Subject: Rope-hung facade cleaning robot

Hello,

We clean facades and build our own field equipment. We need a facade cleaning robot that hangs from our roof winch, is pressed to the wall by fans, and scrubs, rinses and wipes glass, stone and metal cladding. It replaces people in cradles on buildings up to 200 m. We will build 60 a year and aim for €20,000 each in parts and labour.

The winch has two ropes and two safety lines, all ending in 8 mm shackles with 10 mm bolts. It runs at up to 0.2 m/s and brakes hard, so allow for twice the robot's weight. The umbilical brings 230 V at 20 A, two stop loops, and water from an open roof tank. A 19 mm hose takes dirty water to the ground, and we want all of it collected. Use no more than 3.5 l/min of clean water.

Each pass should scrub at least 850 mm. Panels step in or out by up to 5 mm, and the tools must follow. No tool head may press on the glass with more than 30 N. For dry travel, draw the tools at least 50 mm clear of it. We work in wind up to 8 m/s and in rain, so IP54. A stop on the robot and one on the roof must each cut every drive.

Four people lift it over the parapet: 80 kg at most, dry. With its tools drawn back it must fit a 1,200 x 1,000 mm pallet and be no more than 500 mm deep.

Our workshop has saws, lathes, milling machines, welding and printers. Regular suppliers do castings, mouldings, sheet metal, extrusions, rubber, gears, plating and circuit boards. Fitters must be able to service it with hand tools.

Regards,
Equipment manager

## Design

## What the wall and the roof ask for

The ropes carry the weight, so the fans only have to press. I rate the robot at 75 kg: its pieces come to an estimated 72.2 kg, and leads and hoses add to that. Braking at twice the rating gives 2 x 75 x 9.81 = 1,472 N, or 736 N a rope.

Wind at 8 m/s has a pressure of 38 Pa. On a side of 0.83 x 0.41 m with a drag factor of 1.2, it pushes with 16 N. What touches the wall must hold that on wet glass.

Water standing 200 m high reaches 19.6 bar. Everything ahead of the pressure reducer is therefore rated for 25 bar.

## How much thrust 20 A can buy

A 320 mm impeller at 7,000 rpm takes 1.6 N m x 733 rad/s = 1,170 W, and should give 47 N. Two give 94 N, less what their guards cost. Power rises with thrust to the power 1.5, so half as much thrust again would draw about 25 A with the other loads. The socket sets the limit.

| Choice | Options | Decision |
|---|---|---|
| Fans | One of about 450 mm for the same thrust and power | In front of the closed chassis it is starved of air; above it, the height passes 1,000 mm |
| | Four small ones | Twice the motors and controllers to pay for |
| | **Two, beside the chassis** | Free inflow; opposite hands cancel their torque |
| Running gear | Four wheels | Each drops into a joint alone |
| | **Two tracks** | The rollers span 448 mm and bridge joints |
| Head drive | Air cylinders | Need an air line in a 200 m umbilical |
| | Two motorised screws | Must be kept in step |
| | **Two racks on one cross shaft** | One motor, and the head stays square |
| Covers | Injection moulded | 120 a year don't repay a steel tool within the cost aim |
| | **Vacuum formed** | One tool makes both |

## A dry bay above a wet one

The chassis is a box of 9.5 mm side plates and three bulkheads, closed by 3 mm deck and belly sheets. Electrics sit above the middle bulkhead, pumps and valves below it, so a leak falls away from the 230 V. At 3.2 kW out and 95 % efficiency the supply loses about 170 W. Two finned profiles on the belly help the chassis to shed it.

The brush head is below and the wiper head above. On the way down, the wiper follows the brush. Each head has its own lift, so the wiper can draw back and flip its blade while the brush stays out.

## Hanging without tipping

The rope holes lie at y = -133, between the estimated centres of mass with the heads in (-145) and out (-125). The drain hose isn't in these. An assumed 60 kg of it, hung from its coupling at y = -153, would bring them to -149 and -138, both farther from the wall than the holes, so the place of its grip must be worked out too. Each rope pulls on a milled lug, 12.7 wide and 23 high, 49.6 mm beyond its root: 736 x 49.6 / (12.7 x 23² / 6) = 33 MPa, low for 6061-T6. The lug pries on three M6 screws 8 mm above the anchor's lower edge, with 736 x 49.6 / 8 / 3 = 1.5 kN each at worst.

Behind each anchor the carrier bends at 736 x 44.8 / (60 x 9.53² / 6) = 36 MPa, even if only 60 mm of its width count. It pries on its four upper M5 screws 7.3 mm above its lower edge, with 1,472 x 40 / 7.3 / 4 = 2.0 kN each at worst. In A2-70 they bear 14.2 x 450 = 6.4 kN.

## Heads that float

Each head rides on two ball guides, which take its weight; the racks only push. Between racks and head sit two springs of 0.66 N/mm with 12 mm of float. They press with 11 N at one end of the float, 18 N in the middle and 26 N at the other. Working in the middle leaves 6 mm each way for the 5 mm steps.

Two heads take 36 N of the 94 N, which leaves 58 N on the tracks. Holding 16 N of wind then needs a friction of 0.28. If the fans' guards cost a fifth of the thrust, 39 N are left, and it needs 0.41.

## Drives against their loads

- **Tracks:** 8 N m each. At a friction of 0.3, 29 N on a track can resist only 29 x 0.3 x 0.036 = 0.3 N m. At 54 rpm, 28 teeth of 8 mm run at 0.2 m/s.
- **Lifts:** 300 N at the racks, against 26 N of spring and a few newtons of guide drag. The self-locking worm holds position.
- **Brush:** 3.5 N m at 300 rpm. At a friction of 0.5, 18 N at 65 mm asks 0.6 N m.
- **Wiper:** 3 N m. At 30 degrees, with 26 N and a friction of 0.5, it needs about 2.4 N m. The servo swings the blade over so that it trails both ways.

## Made sixty at a time

| Pieces | Material | Process and what it asks |
|---|---|---|
| Side plates, bulkheads, carriers, struts | 6061-T6 | Laser-cut, drilled; flat outlines |
| Hoods, beam | 5052-H32 | Laser-cut, bent; 0.3 mm play where coated parts nest |
| Fan drums | 5052-H32 | Cut flat, rolled, welded |
| Covers | ASA | Vacuum formed; 3 degrees of draft |
| Housings, belt guard, sills | PA12 | Powder printed; no tooling |
| Anchors, guide blocks | 6061-T6 | Milled |
| Racks, pinions | 303 stainless, phosphor bronze | Turned, toothed |
| Track wheels | 6061-T6 | Sawn from toothed bar |
| Rollers | Acetal | Turned |
| Wiper blade, lip | EPDM | Cut from strip and profile |
| Heat sinks, spray bar | 6063-T6 | Sawn extrusion |
| Waste tank | HDPE | Rotationally moulded |

Motors, impellers, fan guards, belts, bearings, ball guides, brushes, pumps, valves and switchgear are bought.

## Leads, hoses and stops

The mains lead runs down outside the right side plate and enters the sealed bay from a drip loop. Both water tubes that pass the electrics run outside the left plate. Each head's leads and hoses have free loops for its stroke. Either stop opens a safety relay, which drops two contactors in series.

## Putting it together and reaching in

The lower lift is built first, then the chassis with its crawlers. The brush, upper lift and wiper head follow. The belly closes the box after wiring; the tank, lower cover and fans come next. The upper cover goes on last, past the beam, and four screws free it to reach breaker and controller. For a new track belt, the fan and the outer plate come off. Both water screens unscrew from outside the belly.

## Check against the brief

- **Cost:** not costed; a priced parts list and the labour hours must be set against the €20,000 before release. Serving it: one cover tool, laser-cut plate, printed shells and struts that fit either side.
- **Scrubbed width, 850 mm:** met in reach, 875 mm without a break. The turning brushes cover 767 mm of it, and fixed brush strips rub the three gaps. Whether the strips clean as well is to be tested.
- **Glass, stone and metal:** to be tested on each.
- **Pallet and depth:** met, 1,042 x 834 mm and 415 mm deep.
- **Mass, 80 kg:** to be weighed. A piece-by-piece estimate gives 72.2 kg without leads and hoses, so the rating is 75 kg.
- **Braking load:** missed with the drain hose. For the robot's own 75 kg, at 736 N a rope, lugs, carrier and their screws hold by calculation. But these sums leave out up to 200 m of drain hose, which hangs by the right rope. At an assumed 0.3 kg a metre it adds 60 kg, which a plastic hose tail can't carry. The hose's true weight, a grip that takes it and the load on the right lug must be worked out before it first hangs, and the proof test must exceed the total. The jerk on a safety line and its lug when a rope parts isn't worked out yet either, and must be.
- **Shackles:** met, 10.5 mm holes for the 10 mm bolts. That the shackles' jaws pass the 12.7 mm lugs is to be checked on yours.
- **Winch speed:** met, 0.2 m/s.
- **Supply, 20 A:** met in work, 14.5 A. To be tested with every drive at its peak: 88 A x 48 V / 0.95 / 230 V = 19.3 A, before power factor and any voltage drop in the umbilical.
- **Water from 200 m:** met by rating, 25 bar.
- **Clean water, 3.5 l/min:** met. Thirteen nozzles of 0.2 l/min use 2.6; the pump gives 2.8.
- **Dirty water:** to be tested. Bristles out to 500 mm would reach 58 mm beyond the hood at each end, and that water would escape. So the end brushes stop at 437.5 mm, inside the hoods' 442 mm, and the end sprays wet the wall out to 385 + 31 x tan 60° = 439 mm. Whether the hoods' open ends then lose any water is to be tested. The wiper's rinse water would escape while the brush head is drawn back. The controller therefore shuts the rinse valve before that head draws back, and the wiper goes back too, or it would rub dry.
- **Steps of 5 mm:** met by the heads while the tracks stand flat, with 6 mm of float each way. But at a step the robot can tip on its middle rollers, and the wiper, with its blade swung up, would then stand off by 5 x 385 / 225.5 = 8.5 mm, more than its float. Whether it tips so far must be worked out, and the float lengthened if it does; the tracks' crossing is to be tested.
- **Head force, 30 N:** to be tested. The springs give 26 N at the end of the float, but guide drag adds to it, and a lift driven further would push harder. The brush's racks meet their end stop at mid-float; the wiper's don't, so the controller stops that lift there by its encoder.
- **Drawn clear, 50 mm:** met, 68 mm at the wiper, the nearer tool.
- **Wind, 8 m/s:** missed with the drain hose. At an assumed 25 mm across, 200 m of it catch 38 x 0.025 x 200 x 1.2 = 228 N. About half of that pulls sideways on the robot, whose tracks hold 58 x 0.3 = 17 N at a friction of 0.3. How the hose is steadied must be worked out with its grip. So must the pull of the umbilical, which catches more wind the lower the robot hangs. The robot alone is to be tested on wet glass, with the guards on the fans. If the tracks slip, larger fans must give more thrust from the same 20 A; the pallet leaves 1,200 - 1,042 = 158 mm of width for them.
- **IP54:** to be tested.
- **Stops:** met by the circuit; to be tested on each robot.
- **Hand tools:** to be tried. Covers, blades and screens only need unscrewing, but the hub bearings are pressed in, and smooth bosses would give a puller no grip. So the bosses' screw threads run right through to take one. The puller isn't in the model yet, and must come with the robot.

Trade-offs I accept:

- The wiper is only 724 mm wide, so lanes must overlap for a dry finish.
- The crawlers' outer plates clear the wall by 10 mm, so ledges are out of reach.
- Thrust leaves little for wind above 8 m/s, so work stops there.

## Guarded fan blades

In open drums the blades could be reached from both ends, and through side holes 10 mm from their tips. The roof stop stays pressed during launch and landing, but that isn't enough. So each drum has a wire guard in front and one behind. Their gaps are 8 mm wide and at least 34 mm from the blades, where ISO 13857 asks for 20 mm. Wider slots would need 80 mm, so the guards must be ordered with 8 mm as their largest gap, and gauged. The side holes end before the rear guard, and round the impeller the drum is plain sheet. It is 170 mm deep, so that the front guard clears the spinner by 7 mm. The thrust that the guards cost has to be measured.

The grip for the drain hose isn't in the model that follows yet, nor is anything that steadies the hose in the wind. Both, and the hose's sums, hold up the release.

design.py (build123d, millimetres) builds the pieces and their assembly, and ends with product, the parts list, where each made piece names the folder of its shop programs. Its other words: bodies: what moves as one, the first standing still; joins: how the copies of a body hold; joints: a tree, each at 0 in the pose drawn; stops: copies that meet at the end of a range; couples: gears, screws, belts and cables; springs: their two ends; cables: drawn only; order: each copy with the way it comes from, and how far; show: about six seconds of the product at work; stands: false if it is held, hung or bolted down; mounted: what a wall, door or bench holds; yearly: how many are made in a year; spec: the ratings, loads, sizes and flows of such a product; drives: what moves each axis; tools: tool points with their payload. Part 1 of 6:

FILE: design.py
"""Rope-hung facade cleaning robot: two thrust fans, two crawlers, a brush head and a wiper head.

X runs across the wall, Z up it, and +Y toward it."""

import math
from functools import cache

from build123d import *


X, Y, Z = Vector(1, 0, 0), Vector(0, 1, 0), Vector(0, 0, 1)
SIDES = (1, -1)  # right, left
CUT = Mode.SUBTRACT

# Stock and threads
SHEET, PANEL, STRIP, PLATE, WEB, THICK, HEAVY, SLAB = 1.9, 3.04, 4.76, 6.35, 7.94, 9.53, 15.88, 19.05
PITCH = {3: 0.5, 4: 0.7, 5: 0.8, 6: 1, 8: 1.25, 10: 1.5, 12: 1.75}
CLEAR = {3: 3.4, 4: 4.5, 5: 5.5, 6: 6.6, 8: 9}
CLINCH_HOLE, STANDOFF_HOLE = 5.4, 4.2
SKIN = 2.5  # wall of the printed shells
LEAD = 0.5  # lead-in chamfer
BOND = 0.02  # gap a side for retaining compound
PLAY = 0.3  # where coated sheet nests; the powder coat takes up most of it
FOAM_WIDTH, FOAM_THICK, FOAM_SQUEEZE = 6, 10, 1.8  # seals
GROMMET_SQUEEZE = 0.8  # a side

# Chassis: a closed box, electrics above the middle bulkhead and water below it
WALL_Y, MID = 24, 415
HALF = 147
SIDE_X = HALF + THICK
FRONT, BACK = -170, -23
DECK_Y = FRONT - PANEL
CHASSIS_LOW, CHASSIS_TOP, CHASSIS_REAR = 168, 690, 12
DECK_HALF = 168
BULKHEAD_Z = (195, 410, 678)
BULKHEAD_MID = [z + THICK / 2 for z in BULKHEAD_Z]
BULKHEAD_SCREWS = [(y, z) for z in BULKHEAD_MID for y in (-135, -45)]
EDGE_X = HALF + THICK / 2
BELLY_SCREWS = [(x, z) for z in BULKHEAD_MID for x in (-120, 0, 120)]
DECK_SCREWS = [(x, z) for z in BULKHEAD_MID[:2] for x in (-90, 0, 90)]
ROOF_Z = BULKHEAD_Z[2] + THICK
FAN_SOCKET_AT, PORT_THREAD, GLAND_PITCH = (-100, 437), 20, 1.5  # fan sockets, mains gland and drain couplings screw into the side plates, M20 x 1.5
SOCKET_NUT, PLUG_THREAD, PLUG_GRIP, PLUG_LENGTH, PLUG_WINDOW = 4, 23, 10, 68, (-117, -62, 411, 463)  # M23 power plugs, which go on through a window of the outer plate
MAINS_AT, MAINS_D, MAINS_RUN, GLAND_LENGTH = (-153, 502), 11, (207, -174), 28  # the mains lead runs down outside the right side plate, and enters it from a drip loop
FUSE_AT, FUSE_BODY, FUSE_LID, FUSE_SCREWS = (-150, 535), (32, 116, 30), (20, 88, 24), (-51, 51)  # the fuses' lid stands out of the left side plate
HOSE_GLANDS, HOSE_RUNS, HOSE_Y = [(-155, 330), (-155, 300)], (-188, -197), -168  # both water tubes run outside the left side plate
SIDE_EARTH_AT, BULKHEAD_EARTH_AT = (-140, 628), (128, -140)  # bonding screws on masked spots
WAY, PLUG_WAY = 14, 17  # cable holes; an M12 plug passes the wider ones, and a split grommet follows it
BOTTOM_WAYS = [(-57, -154), (-104, -100), (-104, -39), (-104, -68)]
RISER_Y = -122
MIDDLE_WAYS = [(x, RISER_Y) for x in range(-117, 118, 26)]  # one sealed lead each
TOP_WAY_Y, TOP_WAYS, GROMMET_RISE = -162, (-56, 56, -11, 11), 8  # lift motor, obstacle sensor, wiper servo, stop button: 24 V at most

# Blue covers, vacuum-formed on one tool
COVER_GAP, COVER_HALF, COVER_LENGTH, COVER_END_HALF = 56, 163, 191, 142
COVER_HEIGHT, COVER_DRAFT = 128, 3
COVER_WALL, COVER_CROWN, COVER_FLANGE = 2.8, 2.6, 2.3  # as 5 mm sheet thins over the tool
COVER_CORNER, COVER_SHOULDER, COVER_EDGE = 49, 36, 6
FIELD_HALF, FIELD_LENGTH, FIELD_END_HALF, FIELD_CORNER = 117, 147, 100, 30
FIELD_RISE, FIELD_SLOPE = 4, 30
COVER_TOP = COVER_HEIGHT + FIELD_RISE
COVER_LIP, COVER_TAB = 3, 12
NEAR_SCREWS = [(s * 170, 10) for s in SIDES]  # in tabs beside the walls, clear of the beam
EAR_HALF, EAR_LENGTH = 177, 21
FAR_SCREWS = [(s * 30, COVER_LENGTH + 6) for s in SIDES]
BUTTONS, BUTTON_HOLE = [(33 * k, 22) for k in (-1.5, -0.5, 0.5, 1.5)], 16.2
LOUVRE_AT, LOUVRE_SIZE, LOUVRE_WINDOW, LOUVRE_THICK = 102, (164, 46), (140, 39), 8.5
LOUVRE_SCREWS, LOUVRE_ROWS, LOUVRE_SLOT = (-76, 76), (-12.5, -3.5, 5.5, 14.5), 4.5
GROOVE_AT, GROOVE_LENGTH, GROOVE_WIDTH, GROOVE_DEPTH = 18, 186, 9.525, 1.4

# Beam and line rod
BEAM_Y, BEAM_HALF, BEAM_DEPTH, BEAM_BEND = -310, 52, 48, 5
POST_X = SIDE_X + SLAB
POST_REAR = -150
POST_SCREWS = [(-160, MID + dz) for dz in (-35, -15, 15, 35)]
BEAM_END = 172.5  # it passes between the fans' rims
BEAM_SCREW_X, BEAM_SCREW_Y = POST_X - SLAB / 2, -280
CHEVRON_TIPS, CHEVRON_RUN, CHEVRON_RISE, CHEVRON_WIDTH = (86, 109, 132), 21, 29, 5
CENTRE_SIZE, CENTRE_THICK, CENTRE_CHAMFER = (44, 110), 12, 2
CENTRE_SCREWS = (8, -8)
CENTRE_RECESS, CENTRE_RECESS_DEPTH, CENTRE_RECESS_AT = (18, 30), 3, 32
BALL_Z, RING_Z = 32, -28
LINE_Y, LINE_D, LINE_FOOT, LINE_TOP, LINE_THREAD = -331, 7.938, 9, MID + 22, 12
GUIDE_SIZE, GUIDE_DEPTH, GUIDE_SCREWS, GUIDE_PAD = (56, 25.4), 41, (-18, 18), 7
FERRULE_D, FERRULE_STAND = 12, 7

# Crawlers; HTD 1248-8M belts, 50 wide
TRACK_GAP = 61
OUTER_X = SIDE_X + TRACK_GAP
FLANK_X = OUTER_X + PLATE
TRACK_X, BELT_WIDTH, BELT_TOOTH, BELT_BODY, CLEAT, CLEATS = SIDE_X + TRACK_GAP / 2, 50, 3.4, 3.5, 3.5, 52
SPROCKET, IDLER = (-90, 650), (-90, 210)
WHEEL_TEETH, WHEEL_R, WHEEL_WIDTH, WHEEL_BORE = 28, 35, 51, 14
TOOTH_GAP, TOOTH_GAP_R, TOOTH_TIP = 5.4, 34.2, 1  # groove H8M to ISO 13050
KEY_WIDTH, KEYWAY_TO = 5, 9.3  # DIN 6885 key 5 x 5
COLLAR = (TRACK_GAP - WHEEL_WIDTH) / 2
STUB_GRIP = 18
BEARING_BORE, BEARING_D, BEARING_WIDTH = 15, 32, 9  # 6002
BEARING_SEAT = BEARING_D - 0.02  # N7
ROLLER_R, ROLLER_FLANGE, ROLLER_LENGTH, AXLE_D, AXLE_BORE = 25, 28, 60, 12.7, 6.6
SPIGOT_D, SPIGOT_DEPTH = 10, 2.5  # the fixed axles are the dowels between side plate and outer plate
ROAD_Y = WALL_Y - CLEAT - BELT_BODY - BELT_TOOTH - ROLLER_R
ROAD = [(ROAD_Y, z) for z in (204.5, 430)]
TENSIONER, TENSION_TRAVEL, TENSION_SLOT = (ROAD_Y, 652), 10, 7  # the top roller, in slots: it takes up as much belt as it moves
TENSION_WASHER, SLOT_NUT, NUT_POCKET = (6.4, 17, 3), (13, 20, 5), (13.4, 36, 5.5)  # DIN 7349 M6; the nut lies flush in the side plate
SPACERS = [(-155, 212), (-155, 636)]
TRACK_MOTOR_PCD = 44
BOSS_D, BOSS_HEIGHT, BOSS_SPIGOT, BOSS_PCD, BOSS_RECESS = 76, 16, 42, 67, 58
CAP_D, CAP_HEIGHT = 50, 10.5
RAIL_MID, RAIL_LENGTH, RAIL_WIDTH, RAIL_DEPTH, RAIL_FRONT = 419, 434, 25.4, 38.1, -222
RAIL_Y = RAIL_FRONT + RAIL_DEPTH / 2
RAIL_SCREWS = (-200, -60, 60, 200)
EAR_SPAN, BUMPER_D = 237, 36
GRIP_SPAN, GRIP_LENGTH, GRIP_WIDTH, GRIP_SCREWS = 145, 110, 19, (-35, 35)

# Fans
DRUM_R, DRUM_DEPTH, DRUM_REAR = 171.5, 170, -180
DRUM_NOTCH, DRUM_NOTCH_ANGLE = 44, 50  # clears the crawler
FAN_X = POST_X + DRUM_R
CELL_COLUMNS, CELL_ROWS = 20, range(17, 128, 22)
CELL = [(-25, -5.7), (0, -12.7), (25, -5.7), (25, 5.7), (0, 12.7), (-25, 5.7)]
DRUM_SEAM = 6  # degrees from the beam
DRUM_SCREWS, SPIDER_ROW = (CELL_ROWS[2], CELL_ROWS[4]), CELL_ROWS[3]
SPIDER_Y = DRUM_REAR - SPIDER_ROW
SPIDER_ARMS, SPIDER_BRACE, SPIDER_RING, SPIDER_ARM = (0, 90, 180, 270), -58, 145, 10
RIM_OUT, RIM_IN, RIM_DEPTH, RIM_GROOVE = 174, 163, 12, 6  # the groove takes the drum's edge
FAN_MOTOR_PCD, FAN_MOTOR_LENGTH, IMPELLER_PCD = 30, 30, 40
STATOR_D, STATOR_STACK, STATOR_TOP, ROTOR_D = 62, 15, 23, 69  # outrunner of size 6215
IMPELLER_HUB = 30
NACELLE_D, NACELLE_BORE, NACELLE_PCD, NACELLE_FINS = 63, 44.45, 54, range(30, 110, 12)
FIN_WIDTH, FIN_DEPTH = 5, 3
STRUT_Y, STRUT_FEET = -130, (8, -85)
NACELLE_LENGTH = STRUT_Y - SPIDER_Y - WEB / 2
FAN_GUARD_WIRE, FAN_GUARD_PITCH, FAN_GUARD_EYE, FAN_GUARD_SPOKES = 2, 10, 10, (22.5, 67.5, 112.5, 157.5)  # leaves gaps of 8
FRONT_GUARD, REAR_GUARD = (168.5, 29.5, 0, 334, 3), (164, 45, NACELLE_D / 2 + 1, 188, 4)  # radii of outer ring, middle plate and bore; circle of the eyes, and their screws
RIM_FRONT = DRUM_DEPTH - RIM_GROOVE + RIM_DEPTH
ESC_SCREWS = [(0, -16), (0, 16)]
FAN_LEAD, ESC_BOOT, STRUT_SLOT = 9, (13, 14), (10, -45)  # the controller's lead is laid in through a slot, plug and all

# Lifts: each head rides on two ball guides at its centre of mass; two round racks on a cross shaft push it through springs
ROD_X, ROD_D, STROKE = 136, 16, 100
LOWER_Z, UPPER_Z = 106, 761
BUFFER = 4.5
HOOD_Y = -208
LOWER_SEAT = HOOD_Y - HEAVY
UPPER_SEAT = DECK_Y + BUFFER
STANDOFF = BUFFER + THICK
LIFTS = [(LOWER_SEAT - STANDOFF, LOWER_Z), (UPPER_SEAT - STANDOFF, UPPER_Z)]  # front face of each carrier, height of its rods
LOWER_Y, UPPER_Y = LIFTS[0][0], LIFTS[1][0]
MODULE, PINION_TEETH, PINION_WIDTH, PINION_HUB, BACKLASH = 1, 24, 12, 10, 0.1
PINION_R = MODULE * PINION_TEETH / 2
RACK_LINE = ROD_D / 2 - MODULE
PINION_AT = (-20, -RACK_LINE - PINION_R)
BLOCK_HALF, BLOCK_LENGTH, BLOCK_TOP, BLOCK_LOW, BLOCK_STOP, BLOCK_CHAMFER = 22, 54, 22, -45, 40, 22
BLOCK_SCREWS = [(x, z) for x in (-14, 14) for z in (14, -38)]
BUSH_D, BUSH_LENGTH, PILOT_BUSH_LENGTH, PINION_BORE = 18, 10, 20, 28  # the long bush also locates the block on its carrier
FLOAT, SHOULDER_D, SHOULDER_LENGTH, SHOULDER_THREAD, FLOAT_HOLE = 12, 6, 25, 9.5, 7  # ISO 7379 shoulder screws keep a head on its racks
SPRING_D, SPRING_WIRE, SPRING_COILS, SPRING_FREE = 10, 0.8, 7, 30  # 0.66 N/mm: a pair presses with 11 N, and with 26 N at the end of the float
SPRING_LENGTH = SHOULDER_LENGTH - PANEL
SPRING_POCKET = (SPRING_D + 0.5, SPRING_LENGTH - FLOAT)
RACK_NOSE = STANDOFF - FLOAT
ROD_LENGTH = RACK_NOSE + BLOCK_STOP + STROKE
RACK_GAPS = [RACK_NOSE - PINION_AT[0] + k * math.pi * MODULE for k in range(-3, 36)]
HEX, HEX_BORE, JOURNAL_D, JOURNAL_LENGTH = 11.112, 11.2, 10, 12
JOURNAL_PLAY = 0.2  # the acetal bush closes when it is pressed in, and when it is warm
SHAFT_HALF = ROD_X + BLOCK_HALF
SHAFT_END, END_FLOAT, END_WASHER = SHAFT_HALF - 3, 0.3, (5.3, 15, 1.2)  # ISO 7093 M5
SLEEVE_THREAD, SLEEVE_PITCH, SLEEVE_GRIP, SLEEVE_BORE, SLEEVE_RELIEF = 30, 1.5, 10, 24, 3
LOWER_SLEEVE_D, UPPER_SLEEVE_D, LOWER_SLEEVE_LENGTH, UPPER_SLEEVE_LENGTH = 40, 33, 72, 55
CAPPED_LENGTH, DOME_GRIP = 99, 6
STOP_D = 22
WORM_OFFSET = 22
WORM_SCREWS = [(x, z) for x in (-28, 28) for z in (-12, -52)]
NOSE_SCREWS = [(s * EDGE_X, z) for s in SIDES for z in (136, 151)]
HEAD_SCREWS = [(x, BULKHEAD_MID[2]) for x in (-128, -36, 36, 128)] + [(s * EDGE_X, 660) for s in SIDES]
SLIDE_RAIL, SLIDE_HOLES, SLIDE_HEIGHT = (12, 146, 8), [25 * (k - 2.5) for k in range(6)], 13  # miniature ball guide MGN12H
CARRIAGE_SIZE, CARRIAGE_HOLES = (27, 45.4), [(x, y) for x in (-10, 10) for y in (-10, 10)]
SLIDE_Y, LOWER_SLIDE_Z, UPPER_SLIDE_X, UPPER_SLIDE_Z = (FRONT + BACK) / 2, 178, 80, ROOF_Z
CARRIAGE_Y = SLIDE_Y - STROKE / 2
HANGER_HALF, HANGER_TOP, HANGER_SCREWS, HANGER_X = 20, 15.5, (-12, 12), HALF - SLIDE_HEIGHT - THICK / 2
SADDLE_HALF, SADDLE_Y, SADDLE_FLOOR, SADDLE_SEAT, SADDLE_SCREWS = 15, (-168, -120), 4.5, 2.7, (-152, -128)
SENSOR_SIZE, SENSOR_SCREWS, SENSOR_TILT = (50, 18, 24), (-15, 15), 15  # laser rangers that look past the drain box, and see the wall 0.8 to 1 m ahead of each head
LOWER_SENSORS, UPPER_SENSOR = [(s * 87, 67) for s in SIDES], (0, 764.5)
SLEEVE_GROOVES, SLEEVE_GROOVE = (24, 56), (2, 0.6)
SLEEVE_RING, SLEEVE_RING_AT = (38, 6), 17

# Carriers and their shells
CARRIER_HALF, CARRIER_TOP, CARRIER_LOW, CARRIER_NOTCH = 163, 160, 77, 124
CARRIER_FRONT = -300
CARRIER_SCREWS = [(s * 92, 104) for s in SIDES]
WING_X, WING_SCREWS = (112, 205), (122, 138)
HOUSING_X, HOUSING_Z, HOUSING_FRONT = (66, 172), (668, 792), -250
HOUSING_SCREWS = (684, 772)
MAINS_Z, SCALLOP_Z, SCALLOP_Y = 698, (690, 742), -200  # the mains lead leaves the right housing by the scallop in its side
LOBE_X, LOBE_LOW = (116, 156), 56

# Anchors. The ropes hang between the centres of mass with the heads in (y = -145) and out (y = -125), both without the drain hose, so that both ends of the tracks press whichever heads are out.
ANCHOR_X, ANCHOR_DEPTH, ANCHOR_Z, PAD_TOP = (80, 160), 51, UPPER_Z + BLOCK_TOP, 804  # the pad bears on the guide block
ARM_Z, ARM_WIDTH, ARM_ROOT = (799, 822), 12.7, 20  # two lugs reach over the wiper head, one for the rope and one for its safety line
ARMS = [(x, x + ARM_WIDTH) for x in (100, ANCHOR_X[1] - ARM_WIDTH)]
ROPE_Y, SAFETY_Y, ROPE_Z, ROPE_HOLE = -133, -163, 810, 10.5  # for 8 mm safety shackles (bolt 10 x 46, nut and split pin, 0.75 t); staggered, so that the bolts pass each other
SHORT_REACH, ARM_REACH = (y - UPPER_Y + 12 for y in (SAFETY_Y, ROPE_Y))
ANCHOR_SCREWS, ANCHOR_GRIP = [(x, 791) for x in (119, 133, 147)], 21
EYE_AT, INLET_AT, INLET_THREAD, INLET_PITCH = (87, -12), (104, -37), 16, 1.5  # umbilical eye; water or power inlet, M16 x 1.5
TAP_HOLE, TAP_STEM = 16.5, PAD_TOP - ANCHOR_Z + 8  # the tap's own stem leads the water through the pad
ANCHOR_EARTH_AT, BOND_Y, BOND_Z = (90, -9), -163, 709  # an earth lead runs from under the right pad, through the carrier, to the side plate's top edge
BACK_SHELL = (14, 26)  # the power socket is potted, and its jacketed lead moulded on

# Brush head
BAND, HOOD_BEND = 2.5, 3
HOOD_LOW = BAND + SHEET
BRUSH_AT, BRUSH_R, BRUSH_CORE, BRUSH_HALF = (-132, 75), 65, 50, 437.5  # the brushes end inside the end hoods, short of the sills' lips
HOOD_TOP = 2 * BRUSH_AT[1] - HOOD_LOW
HOOD_KNEE, HOOD_REAR = 108, -86
HOOD_HALF, END_HOOD_X, BAND_X = 311, (297, 442), (350, 377)
BACKBONE_HALF, BACKBONE_Z, BACKBONE_CORNER, BACKBONE_ROUND = 313, (34, 120), 10, 5
BACKBONE_SCREWS = [(x, z) for x in (-280, -100, 100, 280) for z in (48, 88)]
BACKBONE_POCKET_X, BACKBONE_STEPS = (228, 300), [(106, 6), (113, 10)]  # foot and depth of each pocket's two steps
CHEEK_X, CHEEK_REAR, CHEEK_SCREWS = 299, -106, (-160, -122)
FLANGE_SCREWS, FLANGE_THICK, FLANGE_HOLE, CHEEK_LOBE = (-35.75, 35.75), 4, 56, 70  # PFL204 flange, whose rear half lies in the cheek
INSERT_D, INSERT_SCREW_Z = 28.3, 15.5
BRUSH_SHAFT_D, BRUSH_SHAFT_HALF = 19.05, 432.5
GAP_X, GAP_HALF, HOSE_ROOM = -25, 17, 6  # the belt and the suction hose pass between two brushes, and the short one stands back from the hose
SUCTION_D, SUCTION_X, SUCTION_ENTRY = 8, GAP_X - 12.7, -150  # where that hose enters the hood
HOSE_EYE_HEIGHT, HOSE_EYE_WALL, HOSE_EYE_SQUEEZE = 8, 2.5, 0.2  # an eye on the belt guard grips it there
HOSE_CLIP_SCREW, HOSE_CLIP_D, HOSE_CLIP_WIDTH, HOSE_CLIP_TAB = (GAP_X, 77), 12, 12, 1.2  # a P-clip holds it to the hood's front, away from pulley and belt
MIDDLE_BRUSH_END, END_BRUSH_X, MIDDLE_PIN, END_PIN = 296, 330, 43, 30  # each pin is measured from the gap at its brush's inner end
GAP_BRUSH_AT, GAP_BRUSH_Z, GAP_BRUSH_HALF, GAP_BRUSH_SCREWS = [(GAP_X, 1), (313, 1), (-313, -1)], 160.5, 25, (-55, -35)  # strips that scrub the roller's three gaps
BRUSH_MOTOR_AT, BRUSH_MOTOR_PCD, BRUSH_MOTOR_FLAT = (-143, 170.6), 32, 4  # centres for a 345 belt
PULLEY_X, PULLEY_TEETH, BRACKET_X = GAP_X + 5, (20, 40), GAP_X + 18  # HTD 5M, 15 wide
BRACKET_SCREWS = [(BRACKET_X + 34, BRUSH_MOTOR_AT[0] + dy) for dy in (-15, 15)]
BELT_SLOT, BELT_SLOT_RISE = 2, 0.5  # the motor's slots lie above its axis, since shaft and hood give under the belt's pull
BRUSH_LEAD, BRUSH_LEAD_AT = 5, (-114, 174)  # moulded onto the motor; it runs over the spray bar and through the belt guard's clip
GUARD_X, GUARD_R, GUARD_WALL, GUARD_FOOT, GUARD_SCREWS = (PULLEY_X - 12.5, BRACKET_X - 0.5), 22, 2, 3, [(0, -111), (14, -111)]
SPRAY_Y, SPRAY_SIZE, SPRAY_CORNER, SPRAY_HALF, SPRAY_BORE, SPRAY_FEED = -101, (30, 19), 2, 295, 8.5, -25
NOZZLES, NOZZLE_HOLE = (-250, -150, -50, 50, 150, 250), 13
END_NOZZLE_X, END_NOZZLE_SIZE, END_NOZZLE_SCREWS = 385, (16, 21, 10, 9), (7, 16)  # under each end hood's top; 31 from the wall, its fan wets x = 331 to 439
BAR_FITTING, TUBE_SLOT = 12, (326, 26, 8)  # a 6 mm tube leads from the bar's end down through the end hood
SPRAY_SCREWS = [(s * 100, SPRAY_Y - 10) for s in SIDES]
STAY_SCREW = (7, SPRAY_SCREWS[0][1])  # from below: beside the brush motor the hood's top hangs on the spray bar
BLADE_Y, BLADE_HALF, STRIP_WIDTH, LIP, LIP_RAKE = -104, 438.9, 18, 1.2, 25  # a soft lip that folds either way under 5 N, and falls from the wall to the top of its clamp
BLADE_TIP = BRUSH_AT[0] + BRUSH_R
LOWER_BLADE_SCREWS, SILL_SCREW = (-280, -140, 0, 140, 280), 420
SILL_X, SILL_Y, SILL_LIP, SILL_WALL = (HOOD_HALF + 0.2, END_HOOD_X[1]), (HOOD_Y - PLAY, HOOD_REAR), 24, 3  # closes the ends of the hood's floor to a tray
BRUSH_BITE = 3
BRUSH_REACH = WALL_Y + BRUSH_BITE - BRUSH_AT[0] - BRUSH_R  # the rest of the stroke goes into the springs
DRAIN_X, DRAIN_Z, DRAIN_DEPTH, DRAIN_MOUTH = (-141, -55), (2, 33), 24, 10
DRAIN_SCREWS = [(-134, 26), (-62, 26)]

# Wiper head
CHANNEL_HALF, CHANNEL_Z, CHANNEL_REAR, CHANNEL_BEND = 375, (735, 797), -112, 4
CHANNEL_IN = UPPER_SEAT + PANEL
END_COVER_X, END_COVER_FRONT, END_COVER_REAR = (232, 390), -181, -104
END_COVER_SCREWS, END_COVER_SEAM = [(255, -140), (345, -140)], (-132, 3, 0.8)  # seam: place, width and depth
TUBE_D, TUBE_WALL, TUBE_X, TUBE_Z, TUBE_BEND, TUBE_LEG = 15.875, 1.6, 280, 714, 24, 28
GUARD_Y, SPRAY_TUBE_Y, TUBE_HOLE, TUBE_SEAT = -149, -129, 17, 16.5
TUBE_BLOCK_HALF, TUBE_BLOCK_REAR, TUBE_BLOCK_SCREWS = 19, -117, (-13, 13)
TUBE_BLOCK_Z = CHANNEL_Z[0] + PANEL + 4
JETS, JET_D = range(-250, 251, 125), 5  # M5 fan nozzles that rinse the blade's whole width
SPRAY_WALL, TUBE_THREAD, TUBE_THREAD_DEPTH = 3, 12, 10  # the rinse tube is thick enough to be tapped, M12 x 1.5 at its ends
STOP_AT, STOP_HOLE, STOP_LENGTH = (58, -137), 22.3, 28  # stop button on top of the head, between the ropes and well away from both fans
PIVOT, FLIP = (-140, sum(CHANNEL_Z) / 2), 30
WIPER_Y, WIPER_TIP, RUBBER, WIPER_FLEX = -90, -44, 4, 1.5  # 60 Shore A, backed on both sides up to its last 21; 18 N bend its tip to 42 degrees
FLIP_STROKE = WALL_Y - WIPER_TIP  # the head draws back to this while its blade flips
WIPER_HALF, WIPER_BAR, WIPER_Z = 362, (25.4, 9.525), PIVOT[1] - 3
UPPER_BLADE_Z = WIPER_Z + WIPER_BAR[1] / 2
WIPER_SCREWS = (-330, -165, 0, 165, 330)
ARM_SCREWS = (WIPER_Y + 6, WIPER_Y + 19)
SERVO_X, PIVOT_SCREWS = (320, 360), [(330, PIVOT[1] + 10), (350, PIVOT[1] - 10)]
CHANNEL_WAYS, CHANNEL_WAY, SERVO_SOCKET_Y = [(-28, -134), (28, -134), (-205, -129)], 20, -150  # servo lead, stop lead, rinse tube

# Inside: middle of each unit on its panel (x, z), and its screws
UNITS = {
    "Power supply": ((0, 530), [(x, z) for x in (-110, -35, 35, 110) for z in (-65, 65)]),
    "Feed pump": ((-90, 310), [(0, -40), (0, 40)]),
    "Waste pump": ((90, 310), [(0, -40), (0, 40)]),
    "Valve block": ((0, 358), [(-30, 0), (30, 0)]),
    "Strainer": ((-105, 390), [(-24, 0), (24, 0)]),
    "Waste filter": ((-25, 238), [(-24, -24), (24, 24)]),
    "Camera": ((0, 290), [(-17, 0), (17, 0)]),
    "Breaker": ((125, 530), [(0, -28), (0, 28)]),
    "Contactor": ((-127, 530), [(0, -28), (0, 28)]),
    "Second contactor": ((-88, 530), [(0, -28), (0, 28)]),
    "Converter": ((62, 528), [(-35, 28), (15, -28)]),
    "Computer": ((0, 447), [(-30, 0), (30, 0)]),
    "Safety relay": ((-100, 441), [(-18, 0), (18, 0)]),
}
ON_BELLY = ("Feed pump", "Waste pump", "Valve block", "Strainer", "Waste filter", "Camera")
ON_DECK, UNDER_DECK = ("Breaker", "Contactor", "Second contactor"), ("Converter", "Computer", "Safety relay")
FILTER_CAPS = {"Strainer": 28, "Waste filter": 44}  # both screens unscrew from outside the belly
SINK_X, SINK_SPAN, SINK_BASE, SINK_HEIGHT = 72.5, (-105, 142), 6, 28  # two finned profiles behind the power supply
SINK_FINS, SINK_PITCH, SINK_FIN = 12, 12.5, 2
RANGER_AT = (30, 225)
BOARD_AT, BOARD_SIZE, BOARD_THICK, BOARD_STAND = (18, 536), (160, 100), 1.6, 12
BOARD_HOLES = [(x, y) for x in (-74, 74) for y in (-44, 44)]
SOCKET_ROW, BUTTON_SOCKET, DRIVE_SOCKET = 40, (0, -42), (54, 14)
SOCKETS = {"feed pump": -56, "lower lift": -42, "lower valve": -28, "upper lift": -14, "wiper": 1, "upper valve": 11, "ranger": 21, "bus": 34, "waste pump": 46, "supply": 55, "safety relay": 64.5}
DECK_WINDOW, EARTH_AT, BELLY_EARTH_AT = (-126, 126, 596, 634), (128, 478), (130, 435)
HAND_HOLE = (-48, 48, 235, 325)  # behind the tank, for the water bay's hoses and plugs; the tank's own hose and lead come out through it to be joined
TIE_BAR_Z, TIE_BAR_HALF, TIE_BAR_D, TIE_BAR_SCREWS = 779, 65, 9.525, (-50, 50)
LASHING_AT = (0, 790)  # a screw over the tie bar takes the umbilical's cable tie
TANK_Z, TANK_SIZE, TANK_WALL, TANK_ROUND = 278, (250, 104, 104), 3, 16
TANK_INLET, LEVEL_AT, LEVEL_HOLE, LEVEL_STEM = (30, TANK_Z + 28), (-20, TANK_Z + 8), 23, 16  # the level switch stops both pumps below the overflow
TANK_PORT_X, TANK_PORT_Z, TANK_PORT, PORT_Y = 95, (TANK_Z - 26, TANK_Z + 26), 20, -153  # outlet; vent and overflow
PORT_STEM, PORT_BORE, PORT_SEAT = 18, 15, (8, 24)  # the outlet passes 5 l/min at the switch's level, and the waste pump gives 3
TANK_CAP_AT, TANK_CAP = (0, -8), 50  # clean-out
STRAP_X, STRAP_WIDTH, STRAP_FOOT, STRAP_BEND, STRAP_GROOVE = 60, 20, 20, 2, 3  # the straps lie in grooves of the tank
STRAP_SCREW = TANK_SIZE[1] / 2 + 14


# Features that many pieces share


def spot(at, way=Z, across=None):
    """A place whose own Z points along way."""
    return Plane(origin=at, z_dir=way, x_dir=across).location


def ring(pcd, count, start=0, centre=(0, 0)):
    turns = [math.radians(start + 360 * k / count) for k in range(count)]
    return [(centre[0] + pcd / 2 * math.cos(a), centre[1] + pcd / 2 * math.sin(a)) for a in turns]


def radial(angle):
    return X.rotate(Axis.Z, angle)


def at_x(x, points):
    return [(x, y, z) for y, z in points]


def at_y(y, points):
    return [(x, y, z) for x, z in points]


def at_z(z, points):
    return [(x, y, z) for x, y in points]


def rect(x0, x1, y0, y1, r=0, mode=Mode.ADD):
    with Locations(((x0 + x1) / 2, (y0 + y1) / 2)):
        RectangleRounded(x1 - x0, y1 - y0, r, mode=mode) if r else Rectangle(x1 - x0, y1 - y0, mode=mode)


def discs(points, d, mode=CUT):
    with Locations(*points):
        Circle(d / 2, mode=mode)


def outline(points, mode=Mode.ADD):
    """A polygon; a third number rounds that corner."""
    face = Face(Wire.make_polygon([p[:2] for p in points]))
    for x, y, r in (p for p in points if len(p) > 2):
        face = face.fillet_2d(r, [face.vertices().sort_by_distance((x, y, 0))[0]])
    add(face if face.normal_at().Z > 0 else -face, mode=mode)


def both_halves(points):
    """The right half of an outline, and its mirror image."""
    return points + [(-p[0], *p[1:]) for p in points[::-1]]


def block(x0, x1, y0, y1, z0, z1, mode=Mode.ADD):
    with Locations((x0, y0, z0)):
        Box(x1 - x0, y1 - y0, z1 - z0, align=Align.MIN, mode=mode)


def peg(points, way, d, length, mode=Mode.ADD):
    with Locations(*[spot(p, way) for p in points]):
        Cylinder(d / 2, length, align=(Align.CENTER, Align.CENTER, Align.MIN), mode=mode)


def drill(points, way, d, depth):
    peg(points, way, d, depth, CUT)


def tap(points, way, size, depth):
    """A blind thread, with its core hole three pitches deeper."""
    drill(points, way, size, depth)
    drill(points, way, round(size - PITCH[size], 1), depth + 3 * PITCH[size])


def lead_in(points, way, d):
    with Locations(*[spot(p, way) for p in points]):
        Cone(d / 2 + LEAD, d / 2, LEAD, align=(Align.CENTER, Align.CENTER, Align.MIN), mode=CUT)


def prism(af, z0, z1, mode=Mode.ADD):
    """A hexagon about Z, its flats toward X."""
    with BuildSketch(Plane.XY.offset(z0)) as section:
        RegularPolygon(af / 2, 6, major_radius=False, rotation=30)
    extrude(section.sketch, amount=z1 - z0, mode=mode)


def turned(outside, inside=()):
    """A body of revolution from (radius, z) lists that rise in z; a third number is the radius of a convex arc up to that point."""
    inside = list(inside) or [(0, outside[0][1]), (0, outside[-1][1])]
    with BuildSketch(Plane.XZ) as section:
        with BuildLine():
            for a, b in zip(outside, outside[1:]):
                RadiusArc(a[:2], b[:2], -b[2]) if len(b) > 2 else Line(a[:2], b)
            Polyline(*dict.fromkeys([outside[-1][:2], *inside[::-1], outside[0]]))
        make_face()
    revolve(section.sketch, Axis.Z)


def eased(r, z0, z1, c=LEAD):
    """A length of one radius with both edges chamfered; c is negative in a bore."""
    return [(r - c, z0), (r, z0 + abs(c)), (r, z1 - abs(c)), (r - c, z1)]


def folded(path, t, r, x0, x1):
    """Sheet bent along X: path is its (y, z) face with sharp corners, and the metal lies on its left."""
    points = [Vector(*p) for p in path]
    ways = [(b - a).normalized() for a, b in zip(points, points[1:])]
    lefts = [Z.cross(w) for w in ways]
    near, far = [path[0]], [tuple(points[0] + lefts[0] * t)[:2]]
    for k, p in enumerate(points[1:-1]):
        inward = ways[k].cross(ways[k + 1]).Z > 0
        q = p + (lefts[k] + lefts[k + 1]) * (t / (1 + lefts[k].dot(lefts[k + 1])))
        near.append((p.X, p.Y, r + t * inward))
        far.append((q.X, q.Y, r + t * (not inward)))
    with BuildSketch(Plane.YZ.offset(x0)) as section:
        outline(near + [path[-1], tuple(points[-1] + lefts[-1] * t)[:2]] + far[::-1])
    extrude(section.sketch, amount=x1 - x0, dir=X)


def wrap(wheels, more):
    """The region inside a belt that runs anticlockwise round (u, v, radius) wheels, grown by more."""
    corners = []
    for (u0, v0, r0), (u1, v1, r1) in zip(wheels, wheels[1:] + wheels[:1]):
        out = radial(math.degrees(math.atan2(v1 - v0, u1 - u0) - math.acos((r0 - r1) / math.hypot(u1 - u0, v1 - v0))))
        corners.append((Vector(u0, v0) + out * (r0 + more), Vector(u1, v1) + out * (r1 + more)))
    with BuildSketch() as region:
        with BuildLine():
            for (a, b), (c, _) in zip(corners, corners[1:] + corners[:1]):
                Line(a, b)
                if (c - b).length > 1e-6:
                    TangentArc(b, c, tangent=b - a)
        make_face()
    return region.sketch


def mirrored(piece):
    with BuildPart() as part:
        add(mirror(piece, Plane.YZ, mode=Mode.PRIVATE))
    return part.part


def unit_screws(names):
    return [(UNITS[n][0][0] + x, UNITS[n][0][1] + z) for n in names for x, z in UNITS[n][1]]


def on_covers(points):
    """Points of the cover's own plan as (x, z) on the deck, upper cover first."""
    return [(s * x, MID + s * (COVER_GAP + y)) for s in SIDES for x, y in points]


BOARD_POSTS = [(BOARD_AT[0] + x, BOARD_AT[1] + y) for x, y in BOARD_HOLES]
SINK_SCREWS = unit_screws(["Power supply"])
TANK_PORTS, DRAIN_PORTS = ([(u, z) for z in TANK_PORT_Z] for u in (TANK_PORT_X, PORT_Y))
FUSE_SPOTS = [(FUSE_AT[0], FUSE_AT[1] + z) for z in FUSE_SCREWS]
STRAP_SCREWS = [(s * STRAP_X, TANK_Z + k * STRAP_SCREW) for s in SIDES for k in SIDES]
DECK_NUTS = on_covers(NEAR_SCREWS + FAR_SCREWS) + STRAP_SCREWS


# Chassis


@cache
def side_plate():
    """Its inner face is at x = 0."""
    nose = LOWER_Y + THICK
    with BuildPart() as part:
        with BuildSketch(Plane.YZ):
            outline([(FRONT, CHASSIS_TOP), (FRONT, 190), (nose, CARRIER_TOP - 1), (nose, 128), (-205, 128, 6), (-182, 152, 10), (-140, 152, 10),
                     (-124, CHASSIS_LOW, 10), (CHASSIS_REAR, CHASSIS_LOW, 25), (CHASSIS_REAR, CHASSIS_TOP, 25)])
            discs([SPROCKET, IDLER], BEARING_SEAT)
            discs(ring(TRACK_MOTOR_PCD, 4, 45, SPROCKET), CLEAR[4])
            discs(BULKHEAD_SCREWS, CLEAR[5])
            discs(ROAD + SPACERS + POST_SCREWS, 6)
            discs([FAN_SOCKET_AT], PORT_THREAD)
            discs([SIDE_EARTH_AT], 4)
            discs([(SLIDE_Y + y, LOWER_SLIDE_Z) for y in SLIDE_HOLES], 3)
            with Locations(TENSIONER):
                SlotCenterToCenter(TENSION_TRAVEL, TENSION_SLOT, rotation=90, mode=CUT)
        extrude(amount=THICK)
        with BuildSketch(Plane.YZ), Locations(TENSIONER):
            RectangleRounded(*NUT_POCKET[:2], 3.5)
        extrude(amount=NUT_POCKET[2], mode=CUT)
        for x, way in ((0, X), (THICK, -X)):
            lead_in(at_x(x, (SPROCKET, IDLER)), way, BEARING_SEAT)
        drill(at_x(THICK, ROAD + SPACERS), -X, SPIGOT_D, SPIGOT_DEPTH)
        tap([(THICK / 2, nose, z) for _, z in NOSE_SCREWS[:2]], Y, 5, 14)
        tap([(THICK / 2, FRONT, HEAD_SCREWS[-1][1])], Y, 5, 14)
    return part.part


@cache
def make_right_side_plate():
    blank = side_plate()
    with BuildPart() as part:
        add(blank)
        drill(at_x(0, [MAINS_AT, *DRAIN_PORTS]), X, PORT_THREAD, THICK)
        tap([(THICK / 2, BOND_Y, CHASSIS_TOP)], -Z, 4, 10)
    return part.part


@cache
def make_left_side_plate():
    blank = mirrored(side_plate())
    with BuildPart() as part:
        add(blank)
        drill(at_x(0, HOSE_GLANDS), -X, 12, THICK)
        with BuildSketch(Plane.YZ):
            with Locations(FUSE_AT):
                RectangleRounded(FUSE_LID[0] + 0.6, FUSE_LID[1] + 0.6, 4)
            discs(FUSE_SPOTS, CLEAR[4], Mode.ADD)
        extrude(amount=-THICK, mode=CUT)
    return part.part


def bulkhead(front_screws, size, ways=(), notches=(), earthed=False, rails=()):
    with BuildPart() as part:
        with BuildSketch():
            rect(-HALF, HALF, FRONT, BACK)
            for at in ways:
                discs([at], PLUG_WAY)
            if earthed:
                discs([BULKHEAD_EARTH_AT], 4)
            for x in notches:
                rect(x - WAY / 2, x + WAY / 2, FRONT - WAY, TOP_WAY_Y + WAY / 2, WAY / 2 - 1, CUT)
        extrude(amount=THICK)
        for s in SIDES:
            tap([(s * HALF, y, THICK / 2) for y, _ in BULKHEAD_SCREWS[:2]], X * -s, 5, 13)
        tap([(x, BACK, THICK / 2) for x, _ in BELLY_SCREWS[:3]], -Y, 4, 11)
        tap([(x, FRONT, THICK / 2) for x, _ in front_screws], Y, size, 14)
        for x in rails:
            tap([(x, SLIDE_Y + y, THICK) for y in SLIDE_HOLES], -Z, 3, 5.5)
    return part.part


@cache
def make_bottom_bulkhead():
    return bulkhead(DECK_SCREWS[:3], 4, BOTTOM_WAYS)


@cache
def make_middle_bulkhead():
    return bulkhead(DECK_SCREWS[:3], 4, MIDDLE_WAYS, earthed=True)


@cache
def make_top_bulkhead():
    return bulkhead(HEAD_SCREWS[:4], 5, notches=TOP_WAYS, earthed=True, rails=[s * UPPER_SLIDE_X for s in SIDES])


@cache
def make_belly():
    with BuildPart() as part:
        with BuildSketch(Plane.XZ):
            rect(0.3 - HALF, HALF - 0.3, BULKHEAD_Z[0] - 2, ROOF_Z - 0.5, 3)  # it ends below the roof, so that water runs off
            for x, z in BELLY_SCREWS[-3:]:
                rect(x - 8, x + 8, z - 8, CHASSIS_TOP, 2)
            discs(BELLY_SCREWS + SINK_SCREWS + unit_screws(ON_BELLY), CLEAR[4])
            for name, d in FILTER_CAPS.items():
                discs([UNITS[name][0]], d + 0.5)
            discs([RANGER_AT, UNITS["Camera"][0]], 18.5)
            discs([BELLY_EARTH_AT], 4)
        extrude(amount=PANEL)
    return part.part


def sink_section():
    """Corners of the comb, across its fins."""
    fins = [(k - (SINK_FINS - 1) / 2) * SINK_PITCH for k in range(SINK_FINS)]
    comb = [(x + s * SINK_FIN / 2, z) for x in fins for s, z in ((-1, SINK_BASE), (-1, SINK_HEIGHT), (1, SINK_HEIGHT), (1, SINK_BASE))]
    return [(comb[0][0], 0), *comb[1:-1], (comb[-1][0], 0)]


@cache
def make_heat_sink():
    """Bedded in paste on the bare belly. The pair has 0.33 m2 of upright fins: with the chassis it sheds the bay's 190 W at 36 K."""
    with BuildPart() as part:
        with BuildSketch(Plane.XZ.offset(-SINK_SPAN[0])):
            outline(sink_section())
        extrude(amount=SINK_SPAN[1] - SINK_SPAN[0], dir=Y)
        drill([(x - SINK_X, y, 0) for x, y in UNITS["Power supply"][1] if x > 0], Z, CLEAR[4], SINK_BASE)
    return part.part


@cache
def make_belly_seal():
    """Stuck to the belly; it is squeezed between the walls of the electrics' bay."""
    with BuildPart() as part:
        with BuildSketch(Plane.XZ):
            for inset, r, mode in ((-FOAM_SQUEEZE, 1, Mode.ADD), (FOAM_WIDTH - FOAM_SQUEEZE, 3, CUT)):
                rect(inset - HALF, HALF - inset, BULKHEAD_Z[1] + THICK + inset, BULKHEAD_Z[2] - inset, r, mode)
        extrude(amount=FOAM_THICK)
    return part.part


@cache
def make_deck():
    ear = COVER_GAP + EAR_LENGTH
    with BuildPart() as part:
        with BuildSketch(Plane.XZ):
            outline(both_halves([(46, 153, 5), (46, 163, 3), (HALF - 1, 163, 10), (HALF - 1, 195, 3), (DECK_HALF, 195, 10), (DECK_HALF, MID - ear, 3), (EAR_HALF + 1, MID - ear, 4),
                                 (EAR_HALF + 1, MID - BEAM_HALF, 3), (SIDE_X - 0.5, MID - BEAM_HALF, 2), (SIDE_X - 0.5, MID + BEAM_HALF, 2), (EAR_HALF + 1, MID + BEAM_HALF, 3),
                                 (EAR_HALF + 1, MID + ear, 4), (DECK_HALF, MID + ear, 3), (DECK_HALF, CHASSIS_TOP, 10)]))
            rect(*DECK_WINDOW, 10, CUT)
            rect(*HAND_HOLE, 10, CUT)
            for x, z in TANK_PORTS:
                rect(x - 15, x + PORT_SEAT[1] + 3, z - 15, z + 15, 6, CUT)
            discs([EARTH_AT], 4)
            discs(DECK_SCREWS + unit_screws(ON_DECK + UNDER_DECK), CLEAR[4])
            discs(HEAD_SCREWS, CLEAR[5])
            discs(DECK_NUTS, CLINCH_HOLE)
            discs(BOARD_POSTS, STANDOFF_HOLE)
        extrude(amount=PANEL)
    return part.part


# Covers


def barrel(half, end_half, length, corner, start, inset):
    """A plan with bowed sides and a bowed, round-cornered far end, set in all round."""
    half, end_half, length, corner = half - inset, end_half - 0.8 * inset, length - inset, corner - inset
    with BuildSketch() as plan:
        with BuildLine():
            Polyline((-half, 0), (-half, start), (half, start), (half, 0))
            TangentArc((half, 0), (end_half, length - 3), tangent=(0, 1))
            ThreePointArc((end_half, length - 3), (0, length), (-end_half, length - 3))
            TangentArc((-half, 0), (-end_half, length - 3), tangent=(0, 1))
        make_face()
        fillet(plan.vertices().group_by(Axis.Y)[-1], corner)
    return plan.sketch


def cover_plan(inset):
    return barrel(COVER_HALF, COVER_END_HALF, COVER_LENGTH, COVER_CORNER, -60, inset)


def field_plan(inset, z):
    return Pos(0, 0, z) * barrel(FIELD_HALF, FIELD_END_HALF, FIELD_LENGTH, FIELD_CORNER, -30, inset)


@cache
def cover_form(wall):
    """The cover as a solid, less wall all round: the forming tool if wall is the sheet's."""
    slope, lean = math.radians(FIELD_SLOPE), math.tan(math.radians(COVER_DRAFT))
    crown = wall * COVER_CROWN / COVER_WALL
    plan, foot = cover_plan(wall), (wall - crown * math.cos(slope)) / math.sin(slope)
    field = field_plan(foot, COVER_HEIGHT - crown), field_plan(foot + FIELD_RISE / math.tan(slope), COVER_TOP - crown)
    with BuildPart() as form:
        extrude(plan, amount=COVER_HEIGHT - crown, dir=Z, taper=COVER_DRAFT)
        fillet(form.faces().sort_by(Axis.Z)[-1].edges().sort_by(Axis.Y)[3:], COVER_SHOULDER - wall)
        loft(field, ruled=True)
        with BuildSketch(Plane.YZ):
            outline([(wall - lean, -1), (250, -1), (250, COVER_TOP + 1), (wall + lean * (COVER_TOP + 1), COVER_TOP + 1)])
        extrude(amount=200, both=True, mode=Mode.INTERSECT)
        near = form.faces().sort_by(Axis.Y)[0]
        fillet(near.edges().sort_by(Axis.Z)[1:], COVER_EDGE - wall)
    return form.part


@cache
def cover_flange():
    plan = cover_plan(-COVER_LIP)
    with BuildSketch() as flange:
        add(plan)
        rect(-200, 200, -100, -COVER_LIP, mode=CUT)
        outline(both_halves([(EAR_HALF, -COVER_LIP, 4), (EAR_HALF, EAR_LENGTH - 4, 6), (EAR_HALF - 20, EAR_LENGTH + 16)]))
        rect(-FAR_SCREWS[0][0] - 10, FAR_SCREWS[0][0] + 10, 100, COVER_LENGTH + COVER_TAB, 4)
        fillet([v for v in flange.vertices() if EAR_LENGTH < v.Y < 2 * EAR_LENGTH or COVER_LENGTH < v.Y < COVER_LENGTH + COVER_LIP + 1 and abs(v.X) < 50], 3.5)
    return flange.sketch


@cache
def cover_shell():
    flange, outside, inside = cover_flange(), cover_form(0), cover_form(COVER_WALL)
    with BuildPart() as part:
        extrude(flange, amount=COVER_FLANGE, dir=Z)
        add(outside)
        fillet(part.faces().filter_by(Axis.Z).sort_by(Axis.Z)[1].inner_wires()[0].edges(), 1.2)
        add(inside, mode=CUT)
        drill(at_z(0, NEAR_SCREWS + FAR_SCREWS), Z, CLEAR[4], COVER_FLANGE)
    return part.part


@cache
def make_upper_cover():
    shell = cover_shell()
    with BuildPart() as part:
        add(shell)
        with BuildSketch(Plane.XY.offset(COVER_TOP)):
            with Locations((0, LOUVRE_AT)):
                RectangleRounded(*LOUVRE_WINDOW, 4)
            discs([(x, LOUVRE_AT) for x in LOUVRE_SCREWS], CLEAR[3], Mode.ADD)
            discs(BUTTONS, BUTTON_HOLE, Mode.ADD)
        extrude(amount=-FIELD_RISE, mode=CUT)
    return part.part

@cache
def make_lower_cover():
    shell = cover_shell()
    with BuildPart() as part:
        add(shell)
        with BuildSketch(Plane.XY.offset(COVER_TOP)):
            with Locations((0, GROOVE_AT)):
                SlotOverall(GROOVE_LENGTH, GROOVE_WIDTH)
        extrude(amount=-GROOVE_DEPTH, mode=CUT)
    return part.part


@cache
def make_cover_seal():
    """Stuck to the deck; the upper cover's wall slides over it."""
    inset = COVER_WALL - FOAM_SQUEEZE + FOAM_THICK / 4 * math.tan(math.radians(COVER_DRAFT))
    outside, inside = cover_plan(inset), cover_plan(inset + FOAM_WIDTH)
    with BuildSketch() as opening:
        add(inside)
        rect(-200, 200, -100, inset + FOAM_WIDTH, mode=CUT)
    with BuildPart() as part:
        with BuildSketch() as frame:
            add(outside)
            rect(-200, 200, -100, inset, mode=CUT)
            fillet(frame.vertices().group_by(Axis.Y)[0], COVER_EDGE - inset)
            add(opening.sketch, mode=CUT)
        extrude(amount=FOAM_THICK, dir=Z)
    return part.part


@cache
def make_cover_clamp():
    with BuildPart() as part:
        with BuildSketch():
            outline(both_halves([(8, 13, 4), (16, 8, 4), (45, 8, 6), (45, -5, 2)]))
            discs([(x, 0) for x, _ in FAR_SCREWS], CLEAR[4])
        extrude(amount=SHEET)
    return part.part


@cache
def make_louvre():
    w, h = LOUVRE_SIZE[0] / 2, LOUVRE_SIZE[1] / 2
    with BuildPart() as part:
        with BuildSketch() as face:
            with BuildLine():
                for s in SIDES:
                    ThreePointArc((-w, s * (h - 2)), (0, s * (h + 1)), (w, s * (h - 2)))
                    Line((s * w, 2 - h), (s * w, h - 2))
            make_face()
            fillet(face.vertices(), 6)
        extrude(amount=LOUVRE_THICK)
        chamfer(part.edges().group_by(Axis.Z)[-1], 1.5)
        with BuildSketch(Plane.YZ):  # four slots that slope down and out by their own width, so that rain has no straight way in
            for y in LOUVRE_ROWS:
                outline([(y, 0), (y + LOUVRE_SLOT, 0), (y, LOUVRE_THICK), (y - LOUVRE_SLOT, LOUVRE_THICK)])
        extrude(amount=LOUVRE_WINDOW[0] / 2, both=True, mode=CUT)
        for x in (-28, 28):
            block(x - 1, x + 1, 4 - h, h - 4, 0, LOUVRE_THICK - 2)
        drill([(x, 0, 0) for x in LOUVRE_SCREWS], Z, 2.3, LOUVRE_THICK - 1)
    return part.part


# Beam and line rod

BEAM_PATH = [(BEAM_DEPTH, BEAM_HALF), (0, BEAM_HALF), (0, -BEAM_HALF), (BEAM_DEPTH, -BEAM_HALF)]


@cache
def make_beam():
    with BuildPart() as part:
        folded(BEAM_PATH, PANEL, BEAM_BEND, -BEAM_END, BEAM_END)
        with BuildSketch(Plane.XZ):
            half = CHEVRON_WIDTH / 2 * math.hypot(CHEVRON_RUN, CHEVRON_RISE) / CHEVRON_RISE
            for s in SIDES:
                for tip in CHEVRON_TIPS:
                    back = tip - CHEVRON_RUN
                    outline([(s * x, *rest) for x, *rest in [(tip + half, 0, 2), (back + half, CHEVRON_RISE, 1.5), (back - half, CHEVRON_RISE, 1.5),
                                                             (tip - half, 0), (back - half, -CHEVRON_RISE, 1.5), (back + half, -CHEVRON_RISE, 1.5)]])
            discs([(0, z) for z in CENTRE_SCREWS], CLEAR[4], Mode.ADD)
        extrude(amount=-PANEL, mode=CUT)
        drill([(s * BEAM_SCREW_X, BEAM_SCREW_Y - BEAM_Y, -BEAM_HALF) for s in SIDES], Z, CLEAR[6], 2 * BEAM_HALF)
    return part.part


@cache
def make_post():
    front, h = BEAM_Y + PANEL, BEAM_HALF - PANEL - PLAY / 2
    with BuildPart() as part:
        with BuildSketch(Plane.YZ):
            outline([(front, MID - h, BEAM_BEND + 2), (POST_REAR, MID - h, 5), (POST_REAR, MID + h, 5), (front, MID + h, BEAM_BEND + 2)])
            rect(-225, -185, MID - 30, MID + 30, 12, CUT)
            discs(POST_SCREWS, CLEAR[6])
            discs([(DRUM_REAR - z, MID) for z in DRUM_SCREWS], 6)
            discs([(SPIDER_Y, MID)], CLEAR[4])
        extrude(amount=SLAB)
        for s in SIDES:
            tap([(SLAB / 2, BEAM_SCREW_Y, MID + s * h)], Z * -s, 6, 15)
    return part.part


@cache
def make_centre_plate():
    with BuildPart() as part:
        with BuildSketch():
            RectangleRounded(*CENTRE_SIZE, 6)
        extrude(amount=CENTRE_THICK)
        chamfer(part.edges().group_by(Axis.Z)[-1], CENTRE_CHAMFER)
        with BuildSketch(Plane.XY.offset(CENTRE_THICK)):
            with Locations((0, CENTRE_RECESS_AT)):
                SlotOverall(*CENTRE_RECESS[::-1], rotation=90)
        extrude(amount=-CENTRE_RECESS_DEPTH, mode=CUT)
        drill([(0, BALL_Z, 0)], Z, 6, CENTRE_THICK)
        drill([(0, RING_Z, 0)], Z, 4, CENTRE_THICK)
        tap([(0, y, 0) for y in CENTRE_SCREWS], Z, 4, 8.1)
    return part.part


LINE_LENGTH = LINE_TOP - LINE_FOOT
LINE_ROD = [(LINE_D / 2 - LEAD, 0), (LINE_D / 2, LEAD), (LINE_D / 2, LINE_LENGTH - LINE_THREAD), (2.3, LINE_LENGTH - LINE_THREAD), (2.3, LINE_LENGTH - LINE_THREAD + 2),
            (3, LINE_LENGTH - LINE_THREAD + 2), (3, LINE_LENGTH - 0.7), (2.3, LINE_LENGTH)]


@cache
def make_line_rod():
    with BuildPart() as part:
        turned(LINE_ROD)
    return part.part


@cache
def make_rod_guide():
    w, h = GUIDE_SIZE[0] / 2, GUIDE_SIZE[1]
    with BuildPart() as part:
        with BuildSketch():
            outline(both_halves([(w, 0, 2), (w, -GUIDE_DEPTH, 7)]))
            discs([(0, LINE_Y - CARRIER_FRONT)], FERRULE_D)
        extrude(amount=h)
        tap([(x, 0, h / 2) for x in GUIDE_SCREWS], -Y, 5, 11)
        drill([(-w, LINE_Y - CARRIER_FRONT, h / 2)], X, 5, w)
    return part.part


FERRULE_LENGTH = 2 * FERRULE_STAND
FERRULE = eased(FERRULE_D / 2 - BOND, 0, FERRULE_STAND)[:2] + [(FERRULE_D / 2 - BOND, FERRULE_STAND), (7.5, FERRULE_STAND), (7.5, FERRULE_STAND + 2), (5.5, FERRULE_LENGTH)], eased(4.1, 0, FERRULE_LENGTH, -LEAD)


@cache
def make_ferrule():
    with BuildPart() as part:
        turned(*FERRULE)
    return part.part


# Crawlers

EARS = [(RAIL_Y, RAIL_MID + s * EAR_SPAN) for s in SIDES]
BOSS_SCREWS = ring(BOSS_PCD, 3, 90, SPROCKET) + ring(BOSS_PCD, 3, 90, IDLER)
STRUT_SCREWS = [(STRUT_Y + THICK / 2, MID + z) for z in STRUT_FEET]


@cache
def make_outer_plate():
    top, low, neck = EARS[0][1] + RAIL_DEPTH / 2, EARS[1][1] - RAIL_DEPTH / 2, RAIL_FRONT + RAIL_DEPTH
    with BuildPart() as part:
        with BuildSketch(Plane.YZ):
            outline([(RAIL_FRONT, low, 18), (neck, low, 14), (neck + 6, 194, 12), (-130, 194, 12), (-122, 171, 20), (CHASSIS_REAR + 2, 173, 28),
                     (CHASSIS_REAR + 2, 687, 28), (-122, 689, 25), (-134, 652, 12), (neck + 6, 652, 10), (neck, top, 12), (RAIL_FRONT, top, 18)])
            rect(neck + 2, -138, 228, 618, 12, CUT)
            for z in (270, 480):
                rect(-85, -30, z, z + 120, 20, CUT)
            rect(*PLUG_WINDOW, 16, CUT)
            discs([SPROCKET, IDLER], BOSS_SPIGOT)
            discs(BOSS_SCREWS, CLEAR[4])
            discs([(RAIL_Y, RAIL_MID + z) for z in RAIL_SCREWS] + STRUT_SCREWS, CLEAR[5])
            discs(ROAD + SPACERS, SPIGOT_D)
            discs(EARS, CLEAR[6])
            with Locations(TENSIONER):
                SlotCenterToCenter(TENSION_TRAVEL, TENSION_SLOT, rotation=90, mode=CUT)
        extrude(amount=PLATE)
    return part.part


GRIP_SPOTS = [s * GRIP_SPAN + z for s in SIDES for z in GRIP_SCREWS]


@cache
def make_rail():
    with BuildPart() as part:
        block(-RAIL_WIDTH, 0, -RAIL_DEPTH / 2, RAIL_DEPTH / 2, -RAIL_LENGTH / 2, RAIL_LENGTH / 2)
        tap([(0, 0, z) for z in RAIL_SCREWS], -X, 5, 12)
        tap([(-RAIL_WIDTH, 0, z) for z in GRIP_SPOTS], X, 5, 12)
    return part.part


@cache
def make_grip():
    h = GRIP_LENGTH / 2
    with BuildPart() as part:
        with BuildSketch(Plane.YZ):
            outline([(14, -h, 4), (14, h, 4), (-22, h, 6), (-31, h - 14, 6), (-31, 14 - h, 6), (-22, -h, 6)])
            discs([(-44, z) for z in (-24, 0, 24)], 32)  # finger scallops
        extrude(amount=-GRIP_WIDTH)
        chamfer(part.faces().sort_by(Axis.X)[0].edges(), 2)
        drill([(0, 0, z) for z in GRIP_SCREWS], -X, CLEAR[5], GRIP_WIDTH)
        drill([(-6, 0, z) for z in GRIP_SCREWS], -X, 10, GRIP_WIDTH)
        block(-GRIP_WIDTH, -5, -18, 7, -22, 22, CUT)
    return part.part


def wheel_section():
    with BuildSketch() as section:
        Circle(WHEEL_R)
        discs(ring(2 * TOOTH_GAP_R, WHEEL_TEETH), TOOTH_GAP)
        fillet([v for v in section.vertices() if math.hypot(v.X, v.Y) > WHEEL_R - 0.01], TOOTH_TIP)
    return section.sketch


@cache
def make_track_wheel():
    section = wheel_section()
    with BuildPart() as part:
        extrude(section, amount=WHEEL_WIDTH, dir=Z)
        drill([(0, 0, 0)], Z, WHEEL_BORE, WHEEL_WIDTH)
        for z, way in ((0, Z), (WHEEL_WIDTH, -Z)):
            lead_in([(0, 0, z)], way, WHEEL_BORE)
        block(0, KEYWAY_TO, -KEY_WIDTH / 2, KEY_WIDTH / 2, 0, WHEEL_WIDTH, CUT)
    return part.part
